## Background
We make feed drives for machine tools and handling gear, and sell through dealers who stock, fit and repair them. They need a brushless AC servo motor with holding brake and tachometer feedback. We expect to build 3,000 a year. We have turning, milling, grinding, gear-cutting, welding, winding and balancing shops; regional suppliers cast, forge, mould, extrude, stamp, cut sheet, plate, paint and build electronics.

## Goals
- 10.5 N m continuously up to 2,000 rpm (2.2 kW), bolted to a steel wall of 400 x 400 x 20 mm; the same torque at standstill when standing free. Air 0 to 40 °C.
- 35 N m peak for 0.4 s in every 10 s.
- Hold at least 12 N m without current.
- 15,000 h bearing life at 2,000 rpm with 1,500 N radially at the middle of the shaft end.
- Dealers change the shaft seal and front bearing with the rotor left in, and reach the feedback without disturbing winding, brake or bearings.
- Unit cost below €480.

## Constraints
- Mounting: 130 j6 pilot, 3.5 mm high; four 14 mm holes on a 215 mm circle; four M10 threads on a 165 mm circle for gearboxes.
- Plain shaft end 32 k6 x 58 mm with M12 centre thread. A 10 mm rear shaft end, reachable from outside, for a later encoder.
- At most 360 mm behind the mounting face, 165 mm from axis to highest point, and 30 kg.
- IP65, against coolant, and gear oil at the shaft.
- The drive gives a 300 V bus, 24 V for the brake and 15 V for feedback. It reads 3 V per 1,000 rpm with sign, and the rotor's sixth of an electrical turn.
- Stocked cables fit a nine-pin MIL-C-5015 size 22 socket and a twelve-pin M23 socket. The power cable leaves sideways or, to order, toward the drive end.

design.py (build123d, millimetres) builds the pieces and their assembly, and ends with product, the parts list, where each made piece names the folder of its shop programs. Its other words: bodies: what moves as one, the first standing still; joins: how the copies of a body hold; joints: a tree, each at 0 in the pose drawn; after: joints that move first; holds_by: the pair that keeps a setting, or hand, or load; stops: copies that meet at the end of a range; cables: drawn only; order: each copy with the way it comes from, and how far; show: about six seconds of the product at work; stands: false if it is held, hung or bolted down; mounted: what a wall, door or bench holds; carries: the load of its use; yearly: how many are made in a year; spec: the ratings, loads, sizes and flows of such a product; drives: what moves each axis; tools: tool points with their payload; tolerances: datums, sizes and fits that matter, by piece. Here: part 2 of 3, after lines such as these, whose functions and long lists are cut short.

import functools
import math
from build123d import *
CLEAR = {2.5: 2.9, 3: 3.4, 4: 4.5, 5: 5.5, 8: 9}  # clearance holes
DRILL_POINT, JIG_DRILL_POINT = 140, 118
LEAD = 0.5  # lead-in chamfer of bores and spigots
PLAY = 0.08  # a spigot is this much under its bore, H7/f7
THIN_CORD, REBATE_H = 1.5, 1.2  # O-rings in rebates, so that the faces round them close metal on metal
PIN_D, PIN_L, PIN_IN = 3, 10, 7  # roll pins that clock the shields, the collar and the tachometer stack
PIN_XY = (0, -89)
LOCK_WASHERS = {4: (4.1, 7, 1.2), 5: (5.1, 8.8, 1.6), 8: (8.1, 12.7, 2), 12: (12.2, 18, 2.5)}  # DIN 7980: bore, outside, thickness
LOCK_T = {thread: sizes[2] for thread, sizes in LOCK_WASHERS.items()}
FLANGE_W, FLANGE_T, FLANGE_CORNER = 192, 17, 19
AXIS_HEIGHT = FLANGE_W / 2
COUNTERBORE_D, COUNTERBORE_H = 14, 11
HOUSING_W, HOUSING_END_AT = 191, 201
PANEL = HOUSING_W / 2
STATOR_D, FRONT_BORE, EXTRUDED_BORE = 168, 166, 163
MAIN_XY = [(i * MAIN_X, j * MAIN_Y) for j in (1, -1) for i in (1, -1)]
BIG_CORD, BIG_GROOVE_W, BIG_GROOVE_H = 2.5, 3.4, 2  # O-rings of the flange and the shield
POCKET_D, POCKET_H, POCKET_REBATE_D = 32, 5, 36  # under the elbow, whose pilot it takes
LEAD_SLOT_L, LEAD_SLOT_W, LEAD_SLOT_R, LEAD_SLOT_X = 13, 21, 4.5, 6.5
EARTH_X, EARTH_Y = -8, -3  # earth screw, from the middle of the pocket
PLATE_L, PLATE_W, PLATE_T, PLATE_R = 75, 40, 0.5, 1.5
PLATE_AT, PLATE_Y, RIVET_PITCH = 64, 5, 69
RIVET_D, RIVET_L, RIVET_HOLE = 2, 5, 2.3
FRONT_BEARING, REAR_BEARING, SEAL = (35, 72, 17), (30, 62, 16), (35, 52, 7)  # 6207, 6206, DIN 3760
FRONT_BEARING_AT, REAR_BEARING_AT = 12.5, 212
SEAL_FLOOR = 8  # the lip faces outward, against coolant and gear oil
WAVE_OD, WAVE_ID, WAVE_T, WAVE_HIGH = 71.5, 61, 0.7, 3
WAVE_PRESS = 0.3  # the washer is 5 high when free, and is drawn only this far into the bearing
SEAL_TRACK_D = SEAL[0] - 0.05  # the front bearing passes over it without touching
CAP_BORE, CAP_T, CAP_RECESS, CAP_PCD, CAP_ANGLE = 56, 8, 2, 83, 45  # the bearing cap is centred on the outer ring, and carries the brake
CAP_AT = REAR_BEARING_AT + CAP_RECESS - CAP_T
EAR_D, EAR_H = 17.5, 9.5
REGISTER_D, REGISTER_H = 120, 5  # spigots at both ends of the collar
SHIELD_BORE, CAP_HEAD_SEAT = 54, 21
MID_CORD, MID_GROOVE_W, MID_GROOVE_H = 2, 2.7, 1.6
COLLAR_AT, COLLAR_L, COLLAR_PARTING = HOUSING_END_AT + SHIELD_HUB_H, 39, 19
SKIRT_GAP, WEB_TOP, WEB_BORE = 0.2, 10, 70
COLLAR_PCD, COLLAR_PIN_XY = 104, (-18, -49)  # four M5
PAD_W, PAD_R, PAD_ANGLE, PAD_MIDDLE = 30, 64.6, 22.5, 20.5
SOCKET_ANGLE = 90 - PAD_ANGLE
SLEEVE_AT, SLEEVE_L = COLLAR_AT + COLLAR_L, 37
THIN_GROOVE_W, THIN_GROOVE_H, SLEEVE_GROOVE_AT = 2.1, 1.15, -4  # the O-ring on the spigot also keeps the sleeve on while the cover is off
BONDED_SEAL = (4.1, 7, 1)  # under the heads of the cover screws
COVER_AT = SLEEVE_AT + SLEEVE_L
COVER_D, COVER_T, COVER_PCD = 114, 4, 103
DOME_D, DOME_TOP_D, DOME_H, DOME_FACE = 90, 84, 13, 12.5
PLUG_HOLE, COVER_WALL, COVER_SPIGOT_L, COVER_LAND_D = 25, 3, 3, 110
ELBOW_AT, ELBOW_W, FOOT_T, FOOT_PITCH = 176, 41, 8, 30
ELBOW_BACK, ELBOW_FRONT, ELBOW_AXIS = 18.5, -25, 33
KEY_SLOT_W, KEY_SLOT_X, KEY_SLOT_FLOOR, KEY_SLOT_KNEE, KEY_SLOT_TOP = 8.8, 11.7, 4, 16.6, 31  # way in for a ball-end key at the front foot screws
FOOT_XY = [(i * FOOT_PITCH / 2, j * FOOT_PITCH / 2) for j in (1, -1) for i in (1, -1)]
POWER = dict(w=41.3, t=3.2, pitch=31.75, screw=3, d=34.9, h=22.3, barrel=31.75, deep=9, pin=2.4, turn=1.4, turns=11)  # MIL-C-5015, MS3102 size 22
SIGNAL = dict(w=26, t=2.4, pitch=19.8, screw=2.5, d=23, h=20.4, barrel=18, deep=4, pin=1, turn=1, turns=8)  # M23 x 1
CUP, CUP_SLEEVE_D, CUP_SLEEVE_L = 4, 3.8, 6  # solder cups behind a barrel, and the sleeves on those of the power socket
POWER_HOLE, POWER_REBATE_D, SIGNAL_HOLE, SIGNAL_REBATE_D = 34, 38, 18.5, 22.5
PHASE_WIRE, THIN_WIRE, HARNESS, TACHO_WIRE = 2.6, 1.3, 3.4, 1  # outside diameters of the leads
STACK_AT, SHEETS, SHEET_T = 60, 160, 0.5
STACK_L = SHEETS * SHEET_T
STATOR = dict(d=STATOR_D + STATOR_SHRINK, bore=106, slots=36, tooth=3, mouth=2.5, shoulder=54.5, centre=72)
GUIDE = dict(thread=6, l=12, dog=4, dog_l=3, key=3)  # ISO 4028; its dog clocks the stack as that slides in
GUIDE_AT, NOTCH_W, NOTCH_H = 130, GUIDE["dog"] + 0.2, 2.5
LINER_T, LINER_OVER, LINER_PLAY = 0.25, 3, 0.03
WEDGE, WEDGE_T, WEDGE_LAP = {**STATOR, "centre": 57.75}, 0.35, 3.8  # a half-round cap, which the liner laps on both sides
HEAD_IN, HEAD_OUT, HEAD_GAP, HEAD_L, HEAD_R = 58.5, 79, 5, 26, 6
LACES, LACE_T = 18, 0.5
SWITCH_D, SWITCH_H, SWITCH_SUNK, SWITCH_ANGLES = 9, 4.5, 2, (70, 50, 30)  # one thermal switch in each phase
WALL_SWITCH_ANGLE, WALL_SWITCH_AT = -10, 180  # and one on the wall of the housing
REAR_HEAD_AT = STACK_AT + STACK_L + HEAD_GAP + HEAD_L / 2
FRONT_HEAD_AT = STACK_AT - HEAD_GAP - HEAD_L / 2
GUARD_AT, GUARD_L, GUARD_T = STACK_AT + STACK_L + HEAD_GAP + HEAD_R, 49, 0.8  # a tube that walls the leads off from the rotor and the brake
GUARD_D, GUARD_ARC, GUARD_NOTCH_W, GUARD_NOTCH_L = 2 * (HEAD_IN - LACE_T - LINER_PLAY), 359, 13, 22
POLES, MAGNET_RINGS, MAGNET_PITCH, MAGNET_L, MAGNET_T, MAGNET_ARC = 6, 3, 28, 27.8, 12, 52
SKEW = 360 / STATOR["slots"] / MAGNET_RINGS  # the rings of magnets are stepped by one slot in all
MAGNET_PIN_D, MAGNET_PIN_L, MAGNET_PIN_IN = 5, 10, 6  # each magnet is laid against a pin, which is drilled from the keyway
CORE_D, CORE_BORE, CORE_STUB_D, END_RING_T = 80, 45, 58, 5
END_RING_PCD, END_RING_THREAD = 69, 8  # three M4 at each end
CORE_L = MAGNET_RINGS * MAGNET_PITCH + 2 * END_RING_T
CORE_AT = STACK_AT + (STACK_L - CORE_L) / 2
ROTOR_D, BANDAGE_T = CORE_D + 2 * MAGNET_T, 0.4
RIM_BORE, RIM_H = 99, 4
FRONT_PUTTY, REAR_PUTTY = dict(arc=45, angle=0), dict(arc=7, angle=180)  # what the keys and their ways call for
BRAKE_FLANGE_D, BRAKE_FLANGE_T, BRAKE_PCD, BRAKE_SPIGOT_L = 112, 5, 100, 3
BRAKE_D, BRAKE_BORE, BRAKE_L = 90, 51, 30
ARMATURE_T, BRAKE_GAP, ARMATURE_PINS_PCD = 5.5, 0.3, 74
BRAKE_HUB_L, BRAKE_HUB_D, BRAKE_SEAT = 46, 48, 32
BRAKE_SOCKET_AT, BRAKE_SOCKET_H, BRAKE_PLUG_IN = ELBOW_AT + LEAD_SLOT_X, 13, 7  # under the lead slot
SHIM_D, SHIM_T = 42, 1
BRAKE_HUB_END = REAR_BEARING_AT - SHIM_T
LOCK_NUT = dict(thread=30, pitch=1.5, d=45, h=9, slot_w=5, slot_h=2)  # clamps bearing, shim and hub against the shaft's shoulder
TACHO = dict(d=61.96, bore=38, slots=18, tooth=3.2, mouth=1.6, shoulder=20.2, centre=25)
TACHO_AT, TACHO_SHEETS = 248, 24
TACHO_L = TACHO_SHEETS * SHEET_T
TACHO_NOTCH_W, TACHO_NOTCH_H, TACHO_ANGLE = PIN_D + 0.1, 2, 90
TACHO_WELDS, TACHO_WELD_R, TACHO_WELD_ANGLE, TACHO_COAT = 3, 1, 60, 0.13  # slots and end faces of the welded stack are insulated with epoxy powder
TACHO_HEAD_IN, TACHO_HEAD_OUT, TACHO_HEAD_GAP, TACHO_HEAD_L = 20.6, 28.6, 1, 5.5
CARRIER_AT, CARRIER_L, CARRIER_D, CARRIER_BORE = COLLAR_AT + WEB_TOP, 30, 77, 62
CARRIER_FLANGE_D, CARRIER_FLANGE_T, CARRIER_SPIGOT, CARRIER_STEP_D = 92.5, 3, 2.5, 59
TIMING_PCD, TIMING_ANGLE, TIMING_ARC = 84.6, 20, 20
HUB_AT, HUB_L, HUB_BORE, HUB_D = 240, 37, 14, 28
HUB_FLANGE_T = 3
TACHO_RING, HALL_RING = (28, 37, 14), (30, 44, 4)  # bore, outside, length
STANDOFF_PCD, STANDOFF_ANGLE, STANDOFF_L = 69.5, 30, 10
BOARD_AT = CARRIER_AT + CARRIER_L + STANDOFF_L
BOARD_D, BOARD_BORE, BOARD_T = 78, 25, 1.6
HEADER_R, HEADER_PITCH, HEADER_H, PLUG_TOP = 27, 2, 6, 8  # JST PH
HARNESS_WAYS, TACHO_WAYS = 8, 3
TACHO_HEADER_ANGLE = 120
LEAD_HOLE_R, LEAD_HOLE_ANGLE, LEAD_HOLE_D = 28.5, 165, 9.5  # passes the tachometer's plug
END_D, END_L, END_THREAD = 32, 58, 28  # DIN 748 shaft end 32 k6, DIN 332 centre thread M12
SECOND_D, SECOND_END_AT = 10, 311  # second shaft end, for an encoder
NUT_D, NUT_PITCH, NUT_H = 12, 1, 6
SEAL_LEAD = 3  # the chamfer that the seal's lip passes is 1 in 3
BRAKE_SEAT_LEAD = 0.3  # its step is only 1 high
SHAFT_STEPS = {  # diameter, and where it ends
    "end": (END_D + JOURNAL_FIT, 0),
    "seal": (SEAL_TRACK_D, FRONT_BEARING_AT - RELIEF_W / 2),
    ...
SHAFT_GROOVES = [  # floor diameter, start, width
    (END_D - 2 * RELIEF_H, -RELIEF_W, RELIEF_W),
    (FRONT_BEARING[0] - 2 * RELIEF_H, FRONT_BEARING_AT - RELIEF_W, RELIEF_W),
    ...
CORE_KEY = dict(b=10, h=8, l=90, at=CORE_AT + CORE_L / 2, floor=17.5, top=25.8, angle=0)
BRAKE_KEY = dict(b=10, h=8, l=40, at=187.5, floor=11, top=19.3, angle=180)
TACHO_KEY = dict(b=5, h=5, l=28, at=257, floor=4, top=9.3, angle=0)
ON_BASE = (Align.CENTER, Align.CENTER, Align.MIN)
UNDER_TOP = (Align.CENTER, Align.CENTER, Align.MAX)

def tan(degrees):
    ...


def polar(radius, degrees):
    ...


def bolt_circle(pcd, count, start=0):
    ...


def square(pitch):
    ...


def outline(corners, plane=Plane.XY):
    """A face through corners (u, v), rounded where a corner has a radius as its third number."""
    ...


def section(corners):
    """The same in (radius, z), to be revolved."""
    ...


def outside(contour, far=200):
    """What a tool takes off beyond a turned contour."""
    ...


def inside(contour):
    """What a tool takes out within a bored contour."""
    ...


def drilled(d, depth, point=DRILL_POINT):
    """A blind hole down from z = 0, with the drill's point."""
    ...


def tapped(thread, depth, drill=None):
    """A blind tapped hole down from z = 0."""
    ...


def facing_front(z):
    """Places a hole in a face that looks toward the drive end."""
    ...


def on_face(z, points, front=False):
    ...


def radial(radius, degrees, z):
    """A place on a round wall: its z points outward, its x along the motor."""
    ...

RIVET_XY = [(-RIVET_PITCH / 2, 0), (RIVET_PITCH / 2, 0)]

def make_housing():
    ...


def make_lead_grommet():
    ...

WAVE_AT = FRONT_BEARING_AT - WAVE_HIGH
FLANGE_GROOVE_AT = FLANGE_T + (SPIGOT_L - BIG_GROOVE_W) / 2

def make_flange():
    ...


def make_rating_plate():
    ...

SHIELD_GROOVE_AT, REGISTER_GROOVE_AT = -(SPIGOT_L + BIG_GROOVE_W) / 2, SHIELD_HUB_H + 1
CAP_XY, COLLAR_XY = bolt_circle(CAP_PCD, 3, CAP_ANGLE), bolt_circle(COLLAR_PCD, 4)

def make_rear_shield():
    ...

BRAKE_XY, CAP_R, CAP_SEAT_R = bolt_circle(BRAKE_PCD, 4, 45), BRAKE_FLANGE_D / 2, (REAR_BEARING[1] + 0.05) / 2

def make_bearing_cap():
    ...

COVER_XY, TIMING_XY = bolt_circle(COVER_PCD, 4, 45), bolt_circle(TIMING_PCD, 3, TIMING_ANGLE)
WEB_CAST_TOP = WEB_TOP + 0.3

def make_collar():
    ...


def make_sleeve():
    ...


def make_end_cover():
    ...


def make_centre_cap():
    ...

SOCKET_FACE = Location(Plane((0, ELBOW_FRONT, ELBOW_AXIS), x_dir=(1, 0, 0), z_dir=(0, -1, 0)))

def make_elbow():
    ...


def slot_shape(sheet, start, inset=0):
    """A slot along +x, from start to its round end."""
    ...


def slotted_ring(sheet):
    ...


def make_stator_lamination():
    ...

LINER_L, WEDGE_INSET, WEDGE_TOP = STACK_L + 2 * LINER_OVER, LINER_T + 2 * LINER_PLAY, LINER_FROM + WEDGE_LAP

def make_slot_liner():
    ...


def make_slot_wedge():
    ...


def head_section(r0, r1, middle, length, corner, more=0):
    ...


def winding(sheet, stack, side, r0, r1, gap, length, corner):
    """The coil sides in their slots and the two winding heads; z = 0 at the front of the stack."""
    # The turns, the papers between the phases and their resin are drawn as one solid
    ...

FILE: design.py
def make_stator_winding():
    with BuildSketch() as side:
        add(slot_shape(STATOR, WEDGE_TOP + LINER_PLAY, WEDGE_INSET))
        add(slot_shape(WEDGE, WEDGE_TOP + 1, WEDGE_INSET + WEDGE_T + LINER_PLAY))
    with BuildPart() as coils:
        add(winding(STATOR, STACK_L, side.sketch, HEAD_IN, HEAD_OUT, HEAD_GAP, HEAD_L, HEAD_R))
        with Locations(*[radial(HEAD_OUT - SWITCH_SUNK, angle, REAR_HEAD_AT - STACK_AT) for angle in SWITCH_ANGLES]):
            Cylinder(SWITCH_D / 2 + 0.03, SWITCH_H, align=ON_BASE, mode=Mode.SUBTRACT)
    return coils.part


def make_lacing():
    """The tape round one winding head: a loop between every second pair of slots, and a run from loop to loop."""
    head = (HEAD_IN, HEAD_OUT, 0, HEAD_L, HEAD_R)
    with BuildPart() as loop:
        revolve(head_section(*head, LACE_T) - head_section(*head), Axis.Z, 2)
    with BuildPart() as lacing:
        with PolarLocations(0, LACES, -1):
            add(loop.part)
        middle = (HEAD_IN + HEAD_OUT) / 2
        revolve(section([(middle - 1, HEAD_L / 2), (middle + 1, HEAD_L / 2), (middle + 1, HEAD_L / 2 + LACE_T), (middle - 1, HEAD_L / 2 + LACE_T)]), Axis.Z)
    return lacing.part


def make_lead_guard():
    """Its seam lies on +x, where a notch lets the brake's socket through."""
    with BuildPart() as guard:
        add(ring(GUARD_D - 2 * GUARD_T, GUARD_D, GUARD_L, GUARD_ARC), rotation=(0, 0, 180 - GUARD_ARC / 2))
        with Locations((GUARD_D / 2, 0, GUARD_L)):
            Box(GUARD_NOTCH_W, GUARD_NOTCH_W, GUARD_NOTCH_L, align=UNDER_TOP, mode=Mode.SUBTRACT)
    return guard.part


def make_thermal_switch():
    with BuildPart() as switch:
        Cylinder(SWITCH_D / 2, SWITCH_H, align=ON_BASE)
        fillet(switch.edges().sort_by(Axis.Z)[-1], 0.8)
    return switch.part


# ---------------------------------------------------------------- rotor


def shaft_contour(more=lambda step: 0):
    """The shaft's outline in (radius, z), with a chamfer on each step."""
    points, start, radii = [], -END_L, [0] + [d / 2 + more(step) for step, (d, _) in SHAFT_STEPS.items()] + [0]
    for (step, (_, end)), before, r, after in zip(SHAFT_STEPS.items(), radii, radii[1:], radii[2:]):
        lead = (BRAKE_SEAT_LEAD if step == "brake" else LEAD) + more(step)
        points += [(max(r - lead, before), start), (r, start + lead * (SEAL_LEAD if step == "seal" else 1))] if before < r else [(r, start)]
        points += [(r, end - lead), (max(r - lead, after), end)] if after < r else [(r, end)]
        start = end
    return list(dict.fromkeys(points))


CENTRE_D, END_CENTRE_D = 4, 14  # centre holes, 60 degrees


def make_shaft():
    with BuildPart() as shaft:
        revolve(inside(shaft_contour()), Axis.Z)
        for d, start, width in SHAFT_GROOVES:
            revolve(outside([(d / 2, start), (d / 2, start + width)]), Axis.Z, mode=Mode.SUBTRACT)
        for key in (BRAKE_KEY, CORE_KEY, TACHO_KEY):
            with BuildSketch(Plane(radial(key["floor"], key["angle"], key["at"]))):
                SlotOverall(key["l"], key["b"])
            extrude(amount=key["h"], mode=Mode.SUBTRACT)
        with Locations(facing_front(-END_L)):
            add(tapped(12, END_THREAD), mode=Mode.SUBTRACT)
            Cone(0, END_CENTRE_D / 2, END_CENTRE_D / 2 / tan(30), align=UNDER_TOP, mode=Mode.SUBTRACT)
        with Locations((0, 0, SECOND_END_AT)):
            Cone(0, CENTRE_D / 2, CENTRE_D / 2 / tan(30), align=UNDER_TOP, mode=Mode.SUBTRACT)
    return shaft.part


def bored(d, z0, z1, lead=LEAD):
    """A through bore from z0 to z1 with a chamfer at each mouth."""
    return [(d / 2 + lead, z0), (d / 2, z0 + lead), (d / 2, z1 - lead), (d / 2 + lead, z1)]


def keyway(key, z0, length):
    with BuildPart() as way:
        with Locations((key["top"] / 2, 0, z0)):
            Box(key["top"], key["b"], length, align=ON_BASE)
    return way.part


STUB_R, END_RING_XY = (CORE_STUB_D - PLAY) / 2, bolt_circle(END_RING_PCD, 3, 90)
CORE_CONTOUR = [(STUB_R - LEAD, 0), (STUB_R, LEAD), (STUB_R, END_RING_T), (CORE_D / 2 - 0.03, END_RING_T), (CORE_D / 2 - 0.03, CORE_L - END_RING_T),
                (STUB_R, CORE_L - END_RING_T), (STUB_R, CORE_L - LEAD), (STUB_R - LEAD, CORE_L)]
MAGNET_SEATS = [(360 * pole / POLES + k * SKEW, END_RING_T + (k + 0.5) * MAGNET_PITCH) for k in range(MAGNET_RINGS) for pole in range(POLES)]  # where a magnet begins, and its middle
PIN_ANGLE = MAGNET_ARC + math.degrees(math.asin((MAGNET_PIN_D + 0.05) / CORE_D))
MAGNET_PIN_HOLES = [radial(CORE_D / 2, angle + PIN_ANGLE, z) for angle, z in MAGNET_SEATS]


def make_rotor_core():
    with BuildPart() as core:
        revolve(section(CORE_CONTOUR + bored(CORE_BORE, 0, CORE_L, 0.8)[::-1]), Axis.Z)
        add(keyway(CORE_KEY, 0, CORE_L), mode=Mode.SUBTRACT)
        with Locations(*on_face(END_RING_T, END_RING_XY, front=True), *on_face(CORE_L - END_RING_T, END_RING_XY)):
            add(tapped(4, END_RING_THREAD), mode=Mode.SUBTRACT)
        with Locations(*MAGNET_PIN_HOLES):
            add(drilled(MAGNET_PIN_D, MAGNET_PIN_IN, JIG_DRILL_POINT), mode=Mode.SUBTRACT)
    return core.part


RIM_TOP = END_RING_T + RIM_H
END_RING_CONTOUR = [(ROTOR_D / 2, 0), (ROTOR_D / 2, RIM_TOP - LEAD), (ROTOR_D / 2 - LEAD, RIM_TOP)]
END_RING_INSIDE = [(RIM_BORE / 2, RIM_TOP), (RIM_BORE / 2, END_RING_T)] + bored(CORE_STUB_D, 0, END_RING_T)[::-1]


def make_end_ring():
    with BuildPart() as ring:
        revolve(section(END_RING_CONTOUR + END_RING_INSIDE), Axis.Z)
        with Locations(*on_face(END_RING_T, END_RING_XY)):
            Hole(CLEAR[4] / 2)
    return ring.part


def ring(bore, d, length, arc=360):
    with BuildPart() as tube:
        revolve(section([(bore / 2, 0), (d / 2, 0), (d / 2, length), (bore / 2, length)]), Axis.Z, arc)
    return tube.part


def make_magnet():
    return ring(CORE_D, ROTOR_D, MAGNET_L, MAGNET_ARC)


def make_bandage():
    return ring(ROTOR_D, ROTOR_D + 2 * BANDAGE_T, CORE_L - 2)


def putty(bead):
    return ring(RIM_BORE - 2 * RIM_H, RIM_BORE - 0.05, RIM_H, bead["arc"])


# ---------------------------------------------------------------- feedback unit


def make_tacho_lamination():
    with BuildPart() as lamination:
        with BuildSketch():
            add(slotted_ring(TACHO))
            with Locations((CARRIER_BORE / 2, 0)):
                RectangleRounded(2 * TACHO_NOTCH_H, TACHO_NOTCH_W, 0.4, mode=Mode.SUBTRACT)
            with PolarLocations(CARRIER_BORE / 2, TACHO_WELDS, TACHO_WELD_ANGLE):
                Circle(TACHO_WELD_R, mode=Mode.SUBTRACT)
        extrude(amount=SHEET_T)
    return lamination.part


def make_tacho_winding():
    return winding(TACHO, TACHO_L, slot_shape(TACHO, TACHO["shoulder"] + 0.6, TACHO_COAT), TACHO_HEAD_IN, TACHO_HEAD_OUT, TACHO_HEAD_GAP, TACHO_HEAD_L, 2)


CARRIER_SPIGOT_R, CARRIER_SHOULDER = (WEB_BORE - PLAY) / 2, TACHO_AT - CARRIER_AT
CARRIER_CONTOUR = [(CARRIER_SPIGOT_R - LEAD, -CARRIER_SPIGOT), (CARRIER_SPIGOT_R, LEAD - CARRIER_SPIGOT), (CARRIER_SPIGOT_R, 0), (CARRIER_FLANGE_D / 2, 0),
                   (CARRIER_FLANGE_D / 2, CARRIER_FLANGE_T), (CARRIER_D / 2, CARRIER_FLANGE_T), (CARRIER_D / 2, CARRIER_L - LEAD), (CARRIER_D / 2 - LEAD, CARRIER_L)]
CARRIER_INSIDE = [(CARRIER_BORE / 2 + LEAD, CARRIER_L), (CARRIER_BORE / 2, CARRIER_L - LEAD), (CARRIER_BORE / 2, CARRIER_SHOULDER),
                  (CARRIER_STEP_D / 2, CARRIER_SHOULDER), (CARRIER_STEP_D / 2, -CARRIER_SPIGOT)]
STANDOFF_XY, STANDOFF_THREAD = bolt_circle(STANDOFF_PCD, 3, STANDOFF_ANGLE), 7
TACHO_PIN_HOLE = radial(CARRIER_D / 2, TACHO_ANGLE, CARRIER_SHOULDER + TACHO_L / 2)


def make_tacho_carrier():
    with BuildPart() as carrier:
        revolve(section(CARRIER_CONTOUR + CARRIER_INSIDE), Axis.Z)
        with BuildSketch():  # the unit is turned in these slots for timing
            for k in range(3):
                with BuildLine(mode=Mode.PRIVATE) as arc:
                    CenterArc((0, 0), TIMING_PCD / 2, TIMING_ANGLE + 120 * k - TIMING_ARC / 2, TIMING_ARC)
                SlotArc(arc.wire(), CLEAR[3])
        extrude(amount=CARRIER_FLANGE_T, mode=Mode.SUBTRACT)
        with Locations(*on_face(CARRIER_L, STANDOFF_XY)):
            add(tapped(3, STANDOFF_THREAD), mode=Mode.SUBTRACT)
        with Locations(TACHO_PIN_HOLE):
            Hole(PIN_D / 2, PIN_L)
    return carrier.part


RING_SHOULDER, HALL_SEAT = TACHO_AT + (TACHO_L + TACHO_RING[2]) / 2 - HUB_AT, HUB_L - HALL_RING[2]
HUB_R, HALL_SEAT_R = (HUB_D - 0.06) / 2, (HALL_RING[0] - 0.06) / 2
HUB_CONTOUR = [(HUB_R - LEAD, 0), (HUB_R, LEAD), (HUB_R, RING_SHOULDER), (HUB_R + 2, RING_SHOULDER), (HUB_R + 2, HALL_SEAT - HUB_FLANGE_T),
               (HALL_RING[1] / 2, HALL_SEAT - HUB_FLANGE_T), (HALL_RING[1] / 2, HALL_SEAT), (HALL_SEAT_R, HALL_SEAT), (HALL_SEAT_R, HUB_L - LEAD), (HALL_SEAT_R - LEAD, HUB_L)]


def make_tacho_hub():
    with BuildPart() as hub:
        revolve(section(HUB_CONTOUR + bored(HUB_BORE, 0, HUB_L)[::-1]), Axis.Z)
        add(keyway(TACHO_KEY, 0, HUB_L), mode=Mode.SUBTRACT)
    return hub.part


def make_tacho_magnet():
    return ring(*TACHO_RING)


def make_hall_magnet():
    return ring(*HALL_RING)


def on_board(degrees):
    """A header's place: its row of pins lies along the board's rim."""
    return Pos(*polar(HEADER_R, degrees)) * Rot(0, 0, degrees - 90)


def pin_row(ways):
    return [((k - (ways - 1) / 2) * HEADER_PITCH, 0) for k in range(ways)]


def make_feedback_board():
    with BuildPart() as board:
        with BuildSketch():
            Circle(BOARD_D / 2)
            Circle(BOARD_BORE / 2, mode=Mode.SUBTRACT)
            with Locations(*STANDOFF_XY):
                Circle(3.2 / 2, mode=Mode.SUBTRACT)
            with Locations(polar(LEAD_HOLE_R, LEAD_HOLE_ANGLE)):
                Circle(LEAD_HOLE_D / 2, mode=Mode.SUBTRACT)
            for angle, ways in ((SOCKET_ANGLE, HARNESS_WAYS), (TACHO_HEADER_ANGLE, TACHO_WAYS)):
                with Locations(*[on_board(angle) * Pos(x, y) for x, y in pin_row(ways)]):
                    Circle(0.75 / 2, mode=Mode.SUBTRACT)
        extrude(amount=BOARD_T)
    return board.part


# ---------------------------------------------------------------- bought parts


def bearing_inner(bore, d, width):
    r, out = bore / 2, bore / 2 + 0.16 * (d - bore)
    with BuildPart() as race:
        revolve(section([(r, 0, 1), (out, 0), (out, width), (r, width, 1)]), Axis.Z)
        with Locations((0, 0, width / 2)):
            Torus((bore + d) / 4, 0.15 * (d - bore) + 0.02, mode=Mode.SUBTRACT)  # raceway
    return race.part


def bearing_outer(bore, d, width):
    # The outer ring, the balls and both shields are drawn as one
    lip, r = bore / 2 + 0.16 * (d - bore) + 0.03, d / 2 - 0.14 * (d - bore)
    with BuildPart() as race:
        revolve(section([(lip, 0.6), (r, 0.6), (r, 0), (d / 2, 0, 1), (d / 2, width, 1), (r, width), (r, width - 0.6), (lip, width - 0.6)]), Axis.Z)
        with Locations((0, 0, width / 2)):
            Torus((bore + d) / 4, 0.15 * (d - bore))
    return race.part


def make_wave_washer():
    wave = (WAVE_HIGH + WAVE_PRESS - WAVE_T) / 2
    rims = [Edge.make_spline([(*polar(d / 2, a), wave + polar(wave, 3 * a)[0]) for a in range(0, 360, 10)], periodic=True) for d in (WAVE_ID, WAVE_OD)]
    with BuildPart() as washer:
        extrude(Face.make_surface_from_curves(*rims), amount=WAVE_T, dir=(0, 0, 1))
    return washer.part


def make_shaft_seal():
    r, h, w = SEAL_TRACK_D / 2, (SEAL[1] - SEAL_TRACK_D) / 2, SEAL[2]
    case = [(0.93, 0), (1, 0.1), (1, 0.9), (0.93, 1), (0.76, 1), (0.72, 0.95), (0.72, 0.28)]
    lip = [(0.3, 0.28), (0.25, 0.42), (0.3, 0.56), (0.3, 0.76), (0.36, 0.8), (0.36, 0.88), (0.3, 0.95), (0.23, 0.95), (0, 0.72), (0.205, 0.28), (0.22, 0)]
    with BuildPart() as seal:
        revolve(section([(r + a * h, b * w) for a, b in case] + [(r + a * w, b * w) for a, b in lip]), Axis.Z)
    return seal.part


def o_ring(bore, cord):
    with BuildPart() as seal:
        Torus((bore + cord) / 2, cord / 2)
    return seal.part


def make_lock_nut():
    r, out, h = LOCK_NUT["thread"] / 2, LOCK_NUT["d"] / 2, LOCK_NUT["h"]
    with BuildPart() as nut:
        revolve(section([(r, 0), (out - 3.5, 0), (out, 2), (out, h - LEAD), (out - LEAD, h), (r, h)]), Axis.Z)
        with PolarLocations(out, 4):
            Box(2 * LOCK_NUT["slot_h"], LOCK_NUT["slot_w"], h, align=ON_BASE, mode=Mode.SUBTRACT)
    return nut.part


def parallel_key(key):
    with BuildPart() as bar:
        with BuildSketch():
            SlotOverall(key["l"], key["b"])
        extrude(amount=key["h"])
        chamfer(bar.edges().filter_by(Plane.XY), 0.3)
    return bar.part


BRAKE_PLUG_SEAT = radial(BRAKE_D / 2 + BRAKE_SOCKET_H - BRAKE_PLUG_IN, 90, CAP_AT - BRAKE_SOCKET_AT)


def make_brake_body():
    """Magnet, coil and pole faces; its spigot centres it in the bearing cap."""
    spigot, rim, bore = (CAP_BORE - PLAY) / 2, BRAKE_D / 2, BRAKE_BORE / 2
    with BuildPart() as body:
        revolve(section([(bore, -BRAKE_SPIGOT_L), (spigot - LEAD, -BRAKE_SPIGOT_L), (spigot, LEAD - BRAKE_SPIGOT_L), (spigot, 0), (BRAKE_FLANGE_D / 2, 0), (BRAKE_FLANGE_D / 2, BRAKE_FLANGE_T),
                         (rim, BRAKE_FLANGE_T), (rim, BRAKE_L), (rim - 4, BRAKE_L), (rim - 4, BRAKE_L - 0.5), (bore + 4, BRAKE_L - 0.5), (bore + 4, BRAKE_L), (bore, BRAKE_L)]), Axis.Z)
        with Locations(*on_face(BRAKE_FLANGE_T, BRAKE_XY)):
            Hole(CLEAR[5] / 2)
        with Locations(BRAKE_PLUG_SEAT * Pos(0, 0, BRAKE_PLUG_IN)):
            Box(7, 11, BRAKE_SOCKET_H + 1, align=UNDER_TOP)
        with Locations(BRAKE_PLUG_SEAT):
            add(make_brake_plug(), mode=Mode.SUBTRACT)
    return body.part


def make_brake_plug():
    with BuildPart() as plug:
        extrude(outline([(-2.5, -4.5), (2.5, -4.5), (2.5, 3), (1, 4.5), (-2.5, 4.5)]), BRAKE_PLUG_IN, dir=(0, 0, 1))  # one corner is the key
        with Locations((0, 0, BRAKE_PLUG_IN)):
            Box(7, 11, 4, align=ON_BASE)
    return plug.part


def make_brake_armature():
    with BuildPart() as armature:
        add(ring(BRAKE_HUB_D + 0.1, BRAKE_D, ARMATURE_T))
        with Locations(*on_face(ARMATURE_T, bolt_circle(ARMATURE_PINS_PCD, 3, 60))):
            Cylinder(3.05, 4, align=UNDER_TOP, mode=Mode.SUBTRACT)
    return armature.part


def make_brake_hub():
    # The hub carries the armature on a leaf spring, which is drawn as its three rivets
    flange = BRAKE_HUB_END - CAP_AT + BRAKE_L + ARMATURE_T + BRAKE_GAP
    with BuildPart() as hub:
        revolve(section([(BRAKE_HUB_D / 2, 0), (BRAKE_HUB_D / 2, flange), (BRAKE_D / 2 - 2, flange), (BRAKE_D / 2 - 2, BRAKE_HUB_L)] + bored(BRAKE_SEAT, 0, BRAKE_HUB_L)[::-1]), Axis.Z)
        with Locations(*on_face(flange, bolt_circle(ARMATURE_PINS_PCD, 3, 60))):
            Cylinder(3, 3.5, align=UNDER_TOP)
        add(keyway(BRAKE_KEY, 0, BRAKE_HUB_L), mode=Mode.SUBTRACT)
    return hub.part


POWER_PINS = bolt_circle(16, 8, 22.5) + [(0, 0)]
SIGNAL_PINS = bolt_circle(12, 9, 90) + bolt_circle(5, 3, 30)


def socket_shell(s):
    """A square-flange socket; z = 0 is the flange's underside."""
    r, wall, top = s["d"] / 2, 1.2 + s["turn"] / 3, s["h"] - 0.6
    # The coupling thread is drawn as rings
    crests = [p for k in range(s["turns"]) for p in ((r, top - (k + 0.15) * s["turn"]), (r - 0.55 * s["turn"], top - (k + 0.65) * s["turn"]))]
    plain = r - 0.55 * s["turn"]
    with BuildPart() as shell:
        with BuildSketch():
            RectangleRounded(s["w"], s["w"], (s["w"] - s["pitch"]) / 2 - 0.6)
            with Locations(*square(s["pitch"])):
                Circle(s["screw"] / 2 + 0.1, mode=Mode.SUBTRACT)
        extrude(amount=s["t"])
        revolve(inside([(r - 0.6, s["h"]), *crests, (plain, s["t"]), (s["barrel"] / 2, s["t"]), (s["barrel"] / 2, -s["deep"])]), Axis.Z)
        revolve(inside([(r - wall, s["h"]), (r - wall, s["t"] + 3), (s["barrel"] / 2 - 1.2, s["t"] + 3), (s["barrel"] / 2 - 1.2, -s["deep"])]), Axis.Z, mode=Mode.SUBTRACT)
        with Locations((0, wall - r + 0.4, s["t"] + 5)):
            Box(1.6, 1.6, s["h"] - s["t"] - 7, align=ON_BASE)  # key
    return shell.part


def socket_insert(s, pins):
    with BuildPart() as insert:
        face, stem = s["d"] / 2 - 1.2 - s["turn"] / 3, s["barrel"] / 2 - 1.2
        revolve(inside([(face, s["t"] + 5), (face, s["t"] + 3), (stem, s["t"] + 3), (stem, -s["deep"])]), Axis.Z)
        with Locations(*pins):
            Hole(s["pin"] / 2)
    return insert.part


def socket_contact(s):
    with BuildPart() as contact:
        with Locations((0, 0, -s["deep"] - CUP)):
            Cylinder(s["pin"] / 2, s["deep"] + CUP + s["h"] - 5, align=ON_BASE)
        fillet(contact.edges().sort_by(Axis.Z)[-1], 0.4 * s["pin"])
    return contact.part


def make_cup_sleeve():
    cup, wire = POWER["pin"] / 2, PHASE_WIRE / 2 + 0.05
    with BuildPart() as sleeve:
        revolve(section([(cup, 0), (CUP_SLEEVE_D / 2, 0), (CUP_SLEEVE_D / 2, -CUP_SLEEVE_L), (wire, -CUP_SLEEVE_L), (wire, -CUP), (cup, -CUP)]), Axis.Z)
    return sleeve.part


def board_plug(ways):
    length = (ways - 1) * HEADER_PITCH
    with BuildPart() as plug:
        with Locations((0, 0.55, 1.5)):
            Box(length + 2.9, 3.5, HEADER_H - 1.5, align=ON_BASE)
        with Locations((0, -1.45, 1.5)):
            Box(length - 1, 0.5, HEADER_H - 1.5, align=ON_BASE)  # key
        with Locations((0, 0.55, HEADER_H)):
            Box(length + 3.8, 4.5, PLUG_TOP - HEADER_H, align=ON_BASE)
    return plug.part


def board_header(ways):
    with BuildPart() as header:
        with Locations((0, 0.55)):
            Box((ways - 1) * HEADER_PITCH + 3.9, 4.5, HEADER_H, align=ON_BASE)
        add(board_plug(ways), mode=Mode.SUBTRACT)
        with Locations(*pin_row(ways)):
            Cylinder(0.32, 3.4, align=UNDER_TOP)
    return header.part


SOCKET_HEADS = {2.5: (4.5, 2), 3: (5.5, 2.5), 4: (7, 3), 5: (8.5, 4), 8: (13, 6)}  # ISO 4762: head and key


def cap_screw(d, length):
    head, key = SOCKET_HEADS[d]
    tip = min(0.12 * d, 0.6)
    with BuildPart() as screw:
        revolve(inside([(head / 2 - 0.09 * d, d), (head / 2, 0.9 * d), (head / 2, 0), (d / 2, 0), (d / 2, tip - length), (d / 2 - tip, -length)]), Axis.Z)
        with BuildSketch(Plane.XY.offset(d)):
            RegularPolygon(key / 2, 6, major_radius=False)
        extrude(amount=-0.55 * d, mode=Mode.SUBTRACT)
    return screw.part


def pan_screw(d, length):
    """ISO 7045."""
    head, high = {3: (5.6, 2.4), 4: (8, 3.1)}[d]
    with BuildPart() as screw:
        revolve(inside([(0.28 * head, high), (head / 2, 0.75 * high, 0.35 * high), (head / 2, 0), (d / 2, 0), (d / 2, 0.12 * d - length), (0.38 * d, -length)]), Axis.Z)
        with Locations((0, 0, high)):
            Box(d, 0.22 * d, 0.5 * d, align=UNDER_TOP, mode=Mode.SUBTRACT)
            Box(0.22 * d, d, 0.5 * d, align=UNDER_TOP, mode=Mode.SUBTRACT)
    return screw.part


WASHER_T = 0.5
TAG_D, TAG_T, TAG_REACH, TAG_HIGH, TAG_BARREL, TAG_ANGLE = 8, 0.8, 7, 8, 3.9, 90  # ring terminal with its barrel bent up


def lock_washer(thread):
    return ring(*LOCK_WASHERS[thread], 352)


def make_brake_shim():
    return ring(REAR_BEARING[0] + 0.1, SHIM_D, SHIM_T)


def make_bonded_seal():
    return ring(*BONDED_SEAL)


def make_guide_screw():
    r, dog = GUIDE["thread"] / 2, GUIDE["dog"] / 2
    with BuildPart() as screw:
        revolve(inside([(dog - 0.3, 0), (dog, 0.3), (dog, GUIDE["dog_l"]), (r - LEAD, GUIDE["dog_l"]), (r, GUIDE["dog_l"] + LEAD), (r, GUIDE["l"] - LEAD), (r - LEAD, GUIDE["l"])]), Axis.Z)
        with BuildSketch(Plane.XY.offset(GUIDE["l"])):
            RegularPolygon(GUIDE["key"] / 2, 6, major_radius=False)
        extrude(amount=-3.5, mode=Mode.SUBTRACT)
    return screw.part


def make_timing_washer():
    return ring(3.2, 7, WASHER_T)


def make_tacho_nut():
    with BuildPart() as nut:
        with BuildSketch():
            RegularPolygon(9, 6, major_radius=False)
        extrude(amount=NUT_H)
        revolve(section([(NUT_D / 2, 0), (9, 0), (11, 1.5), (11, NUT_H - 1.5), (9, NUT_H), (NUT_D / 2, NUT_H)]), Axis.Z, mode=Mode.INTERSECT)
    return nut.part


def make_standoff():
    with BuildPart() as standoff:
        with BuildSketch():
            RegularPolygon(5.5 / 2, 6, major_radius=False)
        extrude(amount=STANDOFF_L)
        Cylinder(1.5, 6, align=UNDER_TOP)
        with Locations((0, 0, STANDOFF_L)):
            Cylinder(1.5, 6, align=UNDER_TOP, mode=Mode.SUBTRACT)
    return standoff.part


def spring_pin(d, length, wall):
    with BuildPart() as pin:
        revolve(section([(d / 2 - wall, 0), (d / 2 - 0.25, 0), (d / 2, 0.6), (d / 2, length - 0.6), (d / 2 - 0.25, length), (d / 2 - wall, length)]), Axis.Z, 345)
    return pin.part

def make_drive_pin():
    with BuildPart() as pin:
        with BuildSketch(Plane.XZ):
            with BuildLine():
                TangentArc((0, 1.2), (1.75, 0), tangent=(1, 0))
                Polyline((1.75, 0), (RIVET_D / 2, 0), (RIVET_D / 2, 0.6 - RIVET_L), (0.76, -RIVET_L), (0, -RIVET_L), (0, 1.2))
            make_face()
        revolve(axis=Axis.Z)
    return pin.part


def make_earth_tag():
    with BuildPart() as tag:
        with BuildSketch():
            Circle(TAG_D / 2)
            Rectangle(TAG_REACH + TAG_T, TAG_BARREL - 1, align=(Align.MIN, Align.CENTER))
            Circle(4.3 / 2, mode=Mode.SUBTRACT)
        extrude(amount=TAG_T)
        with Locations((TAG_REACH + TAG_T / 2, 0, 0)):
            Box(TAG_T, TAG_BARREL - 1, TAG_HIGH - 4, align=ON_BASE)
        with Locations((TAG_REACH + TAG_BARREL / 2, 0, TAG_HIGH)):
            Cylinder(TAG_BARREL / 2, 5, align=UNDER_TOP)
            Cylinder(TAG_BARREL / 2 - TAG_T, 5, align=UNDER_TOP, mode=Mode.SUBTRACT)
    return tag.part


# ---------------------------------------------------------------- places

MOTOR = Location(Plane((0, 0, AXIS_HEIGHT), x_dir=(0, 1, 0), z_dir=(1, 0, 0)))


def at(z, degrees=0):
    return MOTOR * Location((0, 0, z), (0, 0, degrees))


def each(z, points, front=False):
    return [MOTOR * place for place in on_face(z, points, front)]


def key_seat(key):
    return MOTOR * radial(key["floor"], key["angle"], key["at"])


def putty_seat(bead, z):
    return at(z, bead["angle"] - bead["arc"] / 2)


ELBOW = MOTOR * radial(PANEL, 90, ELBOW_AT)
EARTH = ELBOW * Pos(EARTH_X, EARTH_Y, -POCKET_H) * Rot(0, 0, TAG_ANGLE)
POWER_SOCKET = ELBOW * SOCKET_FACE
SIGNAL_SOCKET = MOTOR * radial(PAD_R, SOCKET_ANGLE, COLLAR_AT + PAD_MIDDLE)
IN_REBATE = Pos(0, 0, -REBATE_H / 2)
PLATE = MOTOR * radial(PANEL, 90, PLATE_AT) * Pos(0, PLATE_Y)
HARNESS_HEADER = at(BOARD_AT + BOARD_T) * on_board(SOCKET_ANGLE)
TACHO_HEADER = at(BOARD_AT + BOARD_T) * on_board(TACHO_HEADER_ANGLE)
BRAKE_PLUG = MOTOR * facing_front(CAP_AT) * BRAKE_PLUG_SEAT
WALL_SWITCH = MOTOR * radial(math.sqrt(STATOR_D**2 - SWITCH_D**2) / 2, WALL_SWITCH_ANGLE, WALL_SWITCH_AT) * Rot(180, 0, 0)
MAIN_SEATS = each(HOUSING_END_AT + EAR_H, MAIN_XY) + each(COUNTERBORE_H, MAIN_XY, front=True)
M5_SEATS = each(CAP_AT - BRAKE_FLANGE_T, BRAKE_XY, front=True) + each(HOUSING_END_AT + CAP_HEAD_SEAT, CAP_XY) + each(COLLAR_AT + WEB_CAST_TOP, COLLAR_XY)
END_RING_SEATS = each(CORE_AT, END_RING_XY, front=True) + each(CORE_AT + CORE_L, END_RING_XY)
COVER_SEATS, EARTH_SEAT = each(COVER_AT + COVER_T, COVER_XY), EARTH * Pos(0, 0, TAG_T)
SLOT_ANGLES = [360 * (k + 0.5) / STATOR["slots"] for k in range(STATOR["slots"])]

if __name__ == "__main__":
    lamination, liner, wedge, lacing, switch = make_stator_lamination(), make_slot_liner(), make_slot_wedge(), make_lacing(), make_thermal_switch()
    magnet, end_ring, tacho_lamination = make_magnet(), make_end_ring(), make_tacho_lamination()
    power_contact, signal_contact, cup_sleeve = socket_contact(POWER), socket_contact(SIGNAL), make_cup_sleeve()
    main_screw, roll_pin, magnet_pin, drive_pin = cap_screw(8, 25), spring_pin(PIN_D, PIN_L, 0.6), spring_pin(MAGNET_PIN_D, MAGNET_PIN_L, 0.5), make_drive_pin()
    lock_m4, lock_m5, lock_m8, bonded_seal = lock_washer(4), lock_washer(5), lock_washer(8), make_bonded_seal()
    m5x16, m5x12, m4x12, m4x60, m3x14, m3x10, m3x8, m2x6 = (cap_screw(*size) for size in ((5, 16), (5, 12), (4, 12), (4, 60), (3, 14), (3, 10), (3, 8), (2.5, 6)))
    pan_m3x8, pan_m3x6, timing_washer, standoff = pan_screw(3, 8), pan_screw(3, 6), make_timing_washer(), make_standoff()
    assembly = Compound(children=[
        at(FLANGE_T) * make_housing(),  # Housing-1
        at(0) * make_flange(),  # Flange-1
        at(HOUSING_END_AT) * make_rear_shield(),  # Rear shield-1
        at(COLLAR_AT) * make_collar(),  # Collar-1
        at(SLEEVE_AT) * make_sleeve(),  # Sleeve-1
        at(COVER_AT) * make_end_cover(),  # End cover-1
        at(COVER_AT + DOME_FACE) * make_centre_cap(),  # Centre cap-1
        ELBOW * make_elbow(),  # Elbow-1
        PLATE * make_rating_plate(),  # Rating plate-1
        *[PLATE * Pos(x, y, PLATE_T) * drive_pin for x, y in RIVET_XY],  # Drive pin
        *[at(STACK_AT + k * SHEET_T) * lamination for k in range(SHEETS)],  # Stator lamination
        *[at(STACK_AT - LINER_OVER, angle) * liner for angle in SLOT_ANGLES],  # Slot liner
        *[at(STACK_AT - LINER_OVER, angle) * wedge for angle in SLOT_ANGLES],  # Slot wedge
        at(STACK_AT) * make_stator_winding(),  # Stator winding-1
        MOTOR * facing_front(FRONT_HEAD_AT) * lacing,  # Lacing-1
        at(REAR_HEAD_AT) * lacing,  # Lacing-2
        at(GUARD_AT, 90) * make_lead_guard(),  # Lead guard-1
        *[MOTOR * radial(HEAD_OUT - SWITCH_SUNK, angle, REAR_HEAD_AT) * switch for angle in SWITCH_ANGLES],  # Thermal switch
        WALL_SWITCH * switch,  # Housing switch-1
        at(0) * make_shaft(),  # Shaft-1
        key_seat(CORE_KEY) * parallel_key(CORE_KEY),  # Core key-1
        at(CORE_AT) * make_rotor_core(),  # Rotor core-1
        *[at(CORE_AT) * hole * Pos(0, 0, -MAGNET_PIN_IN) * magnet_pin for hole in MAGNET_PIN_HOLES],  # Magnet pin
        *[at(CORE_AT + z - MAGNET_L / 2, angle) * magnet for angle, z in MAGNET_SEATS],  # Magnet
        MOTOR * facing_front(CORE_AT + END_RING_T) * end_ring,  # End ring-1
        at(CORE_AT + CORE_L - END_RING_T) * end_ring,  # End ring-2
        at(CORE_AT + 1) * make_bandage(),  # Bandage-1
        putty_seat(FRONT_PUTTY, CORE_AT - RIM_H) * putty(FRONT_PUTTY),  # Front balancing putty-1
        putty_seat(REAR_PUTTY, CORE_AT + CORE_L) * putty(REAR_PUTTY),  # Rear balancing putty-1
        MOTOR * facing_front(SEAL_FLOOR) * make_shaft_seal(),  # Shaft seal-1
        at(WAVE_AT) * make_wave_washer(),  # Wave washer-1
        at(FRONT_BEARING_AT) * bearing_inner(*FRONT_BEARING),  # Front bearing inner ring-1
        at(FRONT_BEARING_AT) * bearing_outer(*FRONT_BEARING),  # Front bearing outer ring-1
        at(REAR_BEARING_AT) * bearing_inner(*REAR_BEARING),  # Rear bearing inner ring-1
        at(REAR_BEARING_AT) * bearing_outer(*REAR_BEARING),  # Rear bearing outer ring-1
        at(REAR_BEARING_AT + REAR_BEARING[2]) * make_lock_nut(),  # Lock nut-1
        at(CAP_AT) * make_bearing_cap(),  # Bearing cap-1
        MOTOR * facing_front(CAP_AT) * make_brake_body(),  # Brake body-1
        MOTOR * facing_front(CAP_AT - BRAKE_L) * make_brake_armature(),  # Brake armature-1
        MOTOR * facing_front(BRAKE_HUB_END) * make_brake_hub(),  # Brake hub-1
        BRAKE_PLUG * make_brake_plug(),  # Brake plug-1
        key_seat(BRAKE_KEY) * parallel_key(BRAKE_KEY),  # Brake key-1
        at(BRAKE_HUB_END) * make_brake_shim(),  # Brake shim-1
        at(CARRIER_AT) * make_tacho_carrier(),  # Tacho carrier-1
        *[at(TACHO_AT + k * SHEET_T, TACHO_ANGLE) * tacho_lamination for k in range(TACHO_SHEETS)],  # Tacho lamination
        at(TACHO_AT, TACHO_ANGLE) * make_tacho_winding(),  # Tacho winding-1
        MOTOR * radial(CARRIER_BORE / 2 - TACHO_NOTCH_H + 0.1, TACHO_ANGLE, TACHO_AT + TACHO_L / 2) * roll_pin,  # Tacho pin-1
        key_seat(TACHO_KEY) * parallel_key(TACHO_KEY),  # Tacho key-1
        at(HUB_AT) * make_tacho_hub(),  # Tacho hub-1
        at(HUB_AT + RING_SHOULDER - TACHO_RING[2]) * make_tacho_magnet(),  # Tacho magnet-1
        at(HUB_AT + HALL_SEAT) * make_hall_magnet(),  # Hall magnet-1
        at(HUB_AT + HUB_L) * lock_washer(12),  # Lock washer M12-1
        at(HUB_AT + HUB_L + LOCK_T[12]) * make_tacho_nut(),  # Tacho nut-1
        *[place * standoff for place in each(CARRIER_AT + CARRIER_L, STANDOFF_XY)],  # Standoff
        at(BOARD_AT) * make_feedback_board(),  # Feedback board-1
        HARNESS_HEADER * board_header(HARNESS_WAYS),  # Harness header-1
        HARNESS_HEADER * board_plug(HARNESS_WAYS),  # Harness plug-1
        TACHO_HEADER * board_header(TACHO_WAYS),  # Tacho header-1
        TACHO_HEADER * board_plug(TACHO_WAYS),  # Tacho plug-1
        POWER_SOCKET * socket_shell(POWER),  # Power socket-1
        POWER_SOCKET * socket_insert(POWER, POWER_PINS),  # Power socket insert-1
        *[POWER_SOCKET * Pos(x, y) * power_contact for x, y in POWER_PINS],  # Power contact
        *[POWER_SOCKET * Pos(x, y, -POWER["deep"]) * cup_sleeve for x, y in POWER_PINS],  # Cup sleeve
        SIGNAL_SOCKET * socket_shell(SIGNAL),  # Feedback socket-1
        SIGNAL_SOCKET * socket_insert(SIGNAL, SIGNAL_PINS),  # Feedback socket insert-1
        *[SIGNAL_SOCKET * Pos(x, y) * signal_contact for x, y in SIGNAL_PINS],  # Feedback contact
        EARTH * make_earth_tag(),  # Earth tag-1
        EARTH_SEAT * Pos(0, 0, LOCK_T[4]) * pan_screw(4, 8),  # Earth screw-1
        ELBOW * Pos(LEAD_SLOT_X, 0, -POCKET_H) * make_lead_grommet(),  # Lead grommet-1
        MOTOR * radial(STATOR_D / 2 - NOTCH_H + 0.1, -90, GUIDE_AT) * make_guide_screw(),  # Guide screw-1
        at(FLANGE_GROOVE_AT + BIG_GROOVE_W / 2) * o_ring(FRONT_BORE - 2 * BIG_GROOVE_H - PLAY, BIG_CORD),  # Flange O-ring-1
        at(HOUSING_END_AT + SHIELD_GROOVE_AT + BIG_GROOVE_W / 2) * o_ring(STATOR_D - 2 * BIG_GROOVE_H - PLAY, BIG_CORD),  # Shield O-ring-1
        at(HOUSING_END_AT + REGISTER_GROOVE_AT + MID_GROOVE_W / 2) * o_ring(REGISTER_D - 2 * MID_GROOVE_H - PLAY, MID_CORD),  # Collar O-ring-1
        at(SLEEVE_AT + SLEEVE_GROOVE_AT + THIN_GROOVE_W / 2) * o_ring(REGISTER_D - 2 * THIN_GROOVE_H - PLAY, THIN_CORD),  # Sleeve O-ring-1
        at(COVER_AT + REBATE_H / 2) * o_ring(COVER_LAND_D, THIN_CORD),  # Cover O-ring-1
        ELBOW * IN_REBATE * o_ring(POCKET_D, THIN_CORD),  # Foot O-ring-1
        POWER_SOCKET * IN_REBATE * o_ring(POWER_HOLE, THIN_CORD),  # Power socket O-ring-1
        SIGNAL_SOCKET * IN_REBATE * o_ring(SIGNAL["barrel"], THIN_CORD),  # Feedback socket O-ring-1
        *[place * roll_pin for place in each(FLANGE_T + PIN_IN - PIN_L, [PIN_XY]) + each(HOUSING_END_AT - PIN_IN, [PIN_XY]) + each(COLLAR_AT + REGISTER_H - PIN_L / 2, [COLLAR_PIN_XY])],  # Roll pin
        *[seat * lock_m8 for seat in MAIN_SEATS],  # Lock washer M8
        *[seat * Pos(0, 0, LOCK_T[8]) * main_screw for seat in MAIN_SEATS],  # Main screw
        *[seat * lock_m5 for seat in M5_SEATS],  # Lock washer M5
        *[seat * Pos(0, 0, LOCK_T[5]) * m5x12 for seat in M5_SEATS[:4]],  # Brake screw
        *[seat * Pos(0, 0, LOCK_T[5]) * m5x16 for seat in M5_SEATS[4:7]],  # Bearing cap screw
        *[seat * Pos(0, 0, LOCK_T[5]) * m5x16 for seat in M5_SEATS[7:]],  # Collar screw
        *[seat * lock_m4 for seat in END_RING_SEATS + [EARTH_SEAT]],  # Lock washer M4
        *[seat * Pos(0, 0, LOCK_T[4]) * m4x12 for seat in END_RING_SEATS],  # End ring screw
        *[seat * bonded_seal for seat in COVER_SEATS],  # Bonded seal
        *[seat * Pos(0, 0, BONDED_SEAL[2]) * m4x60 for seat in COVER_SEATS],  # Cover screw
        *[place * timing_washer for place in each(CARRIER_AT + CARRIER_FLANGE_T, TIMING_XY)],  # Timing washer
        *[place * m3x8 for place in each(CARRIER_AT + CARRIER_FLANGE_T + WASHER_T, TIMING_XY)],  # Timing screw
        *[place * pan_m3x6 for place in each(BOARD_AT + BOARD_T, STANDOFF_XY)],  # Board screw
        *[ELBOW * Pos(x, y, FOOT_T + 0.05) * m3x14 for x, y in FOOT_XY[:2]],  # Long foot screw
        *[ELBOW * Pos(x, y, KEY_SLOT_FLOOR) * m3x10 for x, y in FOOT_XY[2:]],  # Short foot screw
        *[POWER_SOCKET * Pos(x, y, POWER["t"]) * pan_m3x8 for x, y in square(POWER["pitch"])],  # Power socket screw
        *[SIGNAL_SOCKET * Pos(x, y, SIGNAL["t"]) * m2x6 for x, y in square(SIGNAL["pitch"])],  # Feedback socket screw
    ])


# ---------------------------------------------------------------- leads


def spot(place, x=0, y=0, z=0):
    return (place * Pos(x, y, z)).position


def round_spot(radius, degrees, z):
    return spot(MOTOR, *polar(radius, degrees), z)


def lead(d, colour, *corners):
    """A lead in straight runs between corners, bent at 3.3 diameters."""
    way = lambda k: (corners[k + 1] - corners[k]).normalized()
    marks = [(corners[0], way(0))]
    for k in range(1, len(corners) - 1):
        back = 3.3 * d * tan(way(k - 1).get_angle(way(k)) / 2)
        marks += [(corners[k] - way(k - 1) * back, way(k - 1)), (corners[k] + way(k) * back, way(k))]
    marks.append((corners[-1], way(len(corners) - 2)))
    kept = [mark for mark, before in zip(marks, [None] + marks) if before is None or (mark[0] - before[0]).length > 0.5]
    return {"d": d, "finish": colour + " plastic", "through": [["frame", [round(v, 2) for v in p], [round(v, 3) for v in t]] for p, t in kept]}


CUP_Y = ELBOW_FRONT + POWER["deep"] + CUP
OVER_HEAD = HEAD_OUT + 1.6


def from_contact(k, y):
    """From the solder cup of a power contact to the corner at y, where its lead turns."""
    x, up = POWER_PINS[k]
    return [spot(ELBOW, x, CUP_Y, ELBOW_AXIS + up), spot(ELBOW, x, y, ELBOW_AXIS + up)]


def down_slot(x, y, radius):
    """Through the grommet, to a height over the shaft."""
    return [spot(ELBOW, x, y, 0), spot(ELBOW, x, y, radius - PANEL)]


def in_room(x, *places):
    """Corners (radius, angle) in the room outside the lead guard."""
    return [round_spot(radius, angle, ELBOW_AT + x) for radius, angle in places]


def phase_lead(k, colour):
    x, end = 3 + 2.7 * k, (66, 122 - 9 * k)
    return lead(PHASE_WIRE, colour, *from_contact(5 + k, -1.4), *down_slot(x, -3, 77), *in_room(x, (81, 108), (81, 122), (81, 140), (62.5, 140), end), round_spot(*end, REAR_HEAD_AT + HEAD_L / 2 - 1))


def earth_lead():
    """It makes one turn inside the elbow, round the other leads."""
    barrel, coil = TAG_REACH + TAG_BARREL / 2, [spot(ELBOW, *polar(12, 55 - 50 * k), 27 - 3.5 * k) for k in range(5)]
    return lead(PHASE_WIRE, "green", *from_contact(4, 8), *coil, spot(EARTH, barrel, 0, TAG_HIGH + 8), spot(EARTH, barrel, 0, TAG_HIGH))


def brake_lead(k, colour):
    y, out, back, far, pin = 6.4 - 1.7 * k, 82 - 2 * k, 67 + 2 * k, 55 + 2.5 * k, 2 - 4 * k
    return lead(THIN_WIRE, colour, *from_contact(1 + k, y), *down_slot(LEAD_SLOT_X, y, out), *in_room(LEAD_SLOT_X, (out, 72), (out, far), (back, far), (back, 72)),
                spot(ELBOW, LEAD_SLOT_X, pin, back - PANEL), spot(BRAKE_PLUG, 0, -pin, BRAKE_PLUG_IN + 4))


def switch_end(k, side):
    return round_spot(OVER_HEAD, SWITCH_ANGLES[k] + side * 3.3, REAR_HEAD_AT)


def over_head(angle):
    return round_spot(OVER_HEAD + 1, angle, REAR_HEAD_AT)


def wall_switch_end(side):
    return spot(WALL_SWITCH, 0, side * SWITCH_D / 2, SWITCH_H / 2)


BOARD_TOP = BOARD_AT + BOARD_T
LOOP_AT = BOARD_TOP + PLUG_TOP


def tacho_lead(k, colour):
    x, y = polar(HEADER_R + (1 - k) * 1.3, LEAD_HOLE_ANGLE)
    pin, high = pin_row(TACHO_WAYS)[k][0], 4 + 1.5 * k
    return lead(TACHO_WIRE, colour, round_spot(HEADER_R - 2, LEAD_HOLE_ANGLE + 12 * (k - 1), TACHO_AT + TACHO_L + TACHO_HEAD_GAP + TACHO_HEAD_L), spot(MOTOR, x, y, BOARD_AT - 3),
                spot(MOTOR, x, y, LOOP_AT + high), spot(TACHO_HEADER, pin, 0.5, PLUG_TOP + high), spot(TACHO_HEADER, pin, 0.5, PLUG_TOP))


# Supply rails. The drive stands in its own cabinet with the fuses, and is left out; its stop circuit cuts both the bus and the brake supply.
#   300 V bus, 11.3 A continuous, and 40 A peak for the 0.4 s in 10 that the drive allows: power contacts to phases U, V and W of the winding, 2.5 mm2 each in ETFE;
#   earth to the tag on the housing. The tag's seat and all joint faces are masked from paint, and the screws draw socket, elbow, housing, flange and shield together metal on metal.
#   24 V, 0.8 A, from the drive's brake output: two power contacts, to the plug of the brake.
#   24 V, 10 mA, the drive's thermal input: two power contacts and the four bimetal switches in series.
#   The earth and the spare contact stand between the phases and the 24 V contacts on their circle, and all cups are sleeved.
#   15 V, 0.1 A, from the drive: feedback socket, by the eight-core harness, to the board; it takes back three Hall signals and the tachometer voltage.
#   The tachometer winding reaches the board by three leads and a keyed plug.
# Each lead of the power socket has a loop of 50 mm or more, so that the socket is soldered outside the elbow; the loops lie outside the lead guard.
# The power leads are laced to the winding head, and the harness fans out to its solder cups; neither is drawn
CABLES = [
    phase_lead(0, "black"), phase_lead(1, "brown"), phase_lead(2, "grey"), earth_lead(), brake_lead(0, "red"), brake_lead(1, "blue"),
    lead(THIN_WIRE, "white", *from_contact(8, 1.2), *down_slot(2.5, 1.2, 81.5), *in_room(2.5, (82, 72), (82, 52)), *in_room(-7, (82, 52), (82, 67), (82, 82)), over_head(82), switch_end(0, 1)),
    lead(THIN_WIRE, "white", switch_end(0, -1), over_head(60), switch_end(1, 1)),
    lead(THIN_WIRE, "white", switch_end(1, -1), over_head(40), switch_end(2, 1)),
    lead(THIN_WIRE, "white", switch_end(2, -1), over_head(18), round_spot(OVER_HEAD + 1, 2, WALL_SWITCH_AT), wall_switch_end(1)),
    lead(THIN_WIRE, "white", *from_contact(3, -8), spot(ELBOW, -3.5, 3, ELBOW_AXIS + 3), *down_slot(4.2, 3, 81.5),
         *in_room(4.2, (82, 72), (80, 54), (76, 36), (73, 18), (72, -6), (72, -30), (82, -30)), wall_switch_end(-1)),
    lead(HARNESS, "grey", spot(SIGNAL_SOCKET, z=-SIGNAL["deep"] - 1), round_spot(HEADER_R + 21.5, SOCKET_ANGLE, COLLAR_AT + PAD_MIDDLE),
         round_spot(HEADER_R + 23, SOCKET_ANGLE, LOOP_AT + 11.3), round_spot(HEADER_R + 0.5, SOCKET_ANGLE, LOOP_AT + 11.3), spot(HARNESS_HEADER, 0, 0.5, PLUG_TOP)),
    tacho_lead(0, "black"), tacho_lead(1, "brown"), tacho_lead(2, "grey"),
]


# ---------------------------------------------------------------- product


def copies(name, count, first=1):
    return [f"{name}-{k}" for k in range(first, first + count)]


def made(folder, material, finish):
    return {"folder": folder, "material": material, "finish": finish}


def bought(name, material, finish, grams, **more):
    return {"bought": name, "material": material, "finish": finish, "grams": grams, **more}


def screw(name, finish="blackened steel"):
    return {"bought": name, "finish": finish}


def put(names, way=None, travel=60, **more):
    return {"put": [names] if isinstance(names, str) else names, **({"from": [round(v, 4) for v in way], "travel": travel} if way else {}), **more}


REAR, FRONT, UP, DOWN, NEAR, SIDE = (1, 0, 0), (-1, 0, 0), (0, 0, 1), (0, 0, -1), (0, -1, 0), (0, 1, 0)


def outward(degrees):
    return (0, *polar(1, degrees))


PAINT, RUBBER = "#1d1e21 paint", "black rubber"
BRAKE = "permanent-magnet holding brake 14 N m, 24 V 18 W, bore 32, air gap 0.3 to 0.6, 112 x 41"
POWER_NAME, SIGNAL_NAME = "flange socket MIL-C-5015 size 22, 9 pins, 500 V, 23 A continuous and 41 A for a short time", "flange socket M23, 12 pins, 160 V 7 A"
ROLL_PIN = bought("slotted spring pin ISO 8752 3 x 10, heavy duty, 6.32 kN", "spring steel", "oiled spring steel", 0.33, flexible=True)
LAMINATIONS, TACHO_LAMINATIONS = copies("Stator lamination", SHEETS), copies("Tacho lamination", TACHO_SHEETS)
LINERS, WEDGES = copies("Slot liner", STATOR["slots"]), copies("Slot wedge", STATOR["slots"])
MAGNETS, MAGNET_PINS, SWITCHES = copies("Magnet", len(MAGNET_SEATS)), copies("Magnet pin", len(MAGNET_SEATS)), copies("Thermal switch", len(SWITCH_ANGLES))
PUTTIES = ["Front balancing putty-1", "Rear balancing putty-1"]
POWER_CONTACTS, CUP_SLEEVES = copies("Power contact", len(POWER_PINS)), copies("Cup sleeve", len(POWER_PINS))
POWER_UNIT = ["Power socket-1", "Power socket insert-1", *POWER_CONTACTS]
SIGNAL_UNIT = ["Feedback socket-1", "Feedback socket insert-1", *copies("Feedback contact", len(SIGNAL_PINS))]
FRONT_RINGS, REAR_RINGS = (["Front bearing inner ring-1", "Front bearing outer ring-1"], ["Rear bearing inner ring-1", "Rear bearing outer ring-1"])
RPM, STALL_TORQUE, PEAK_TORQUE, SHAFT_LOAD = 2000, 10.5, 35, 1500
SHAFT_END = [-END_L / 2, 0, AXIS_HEIGHT]
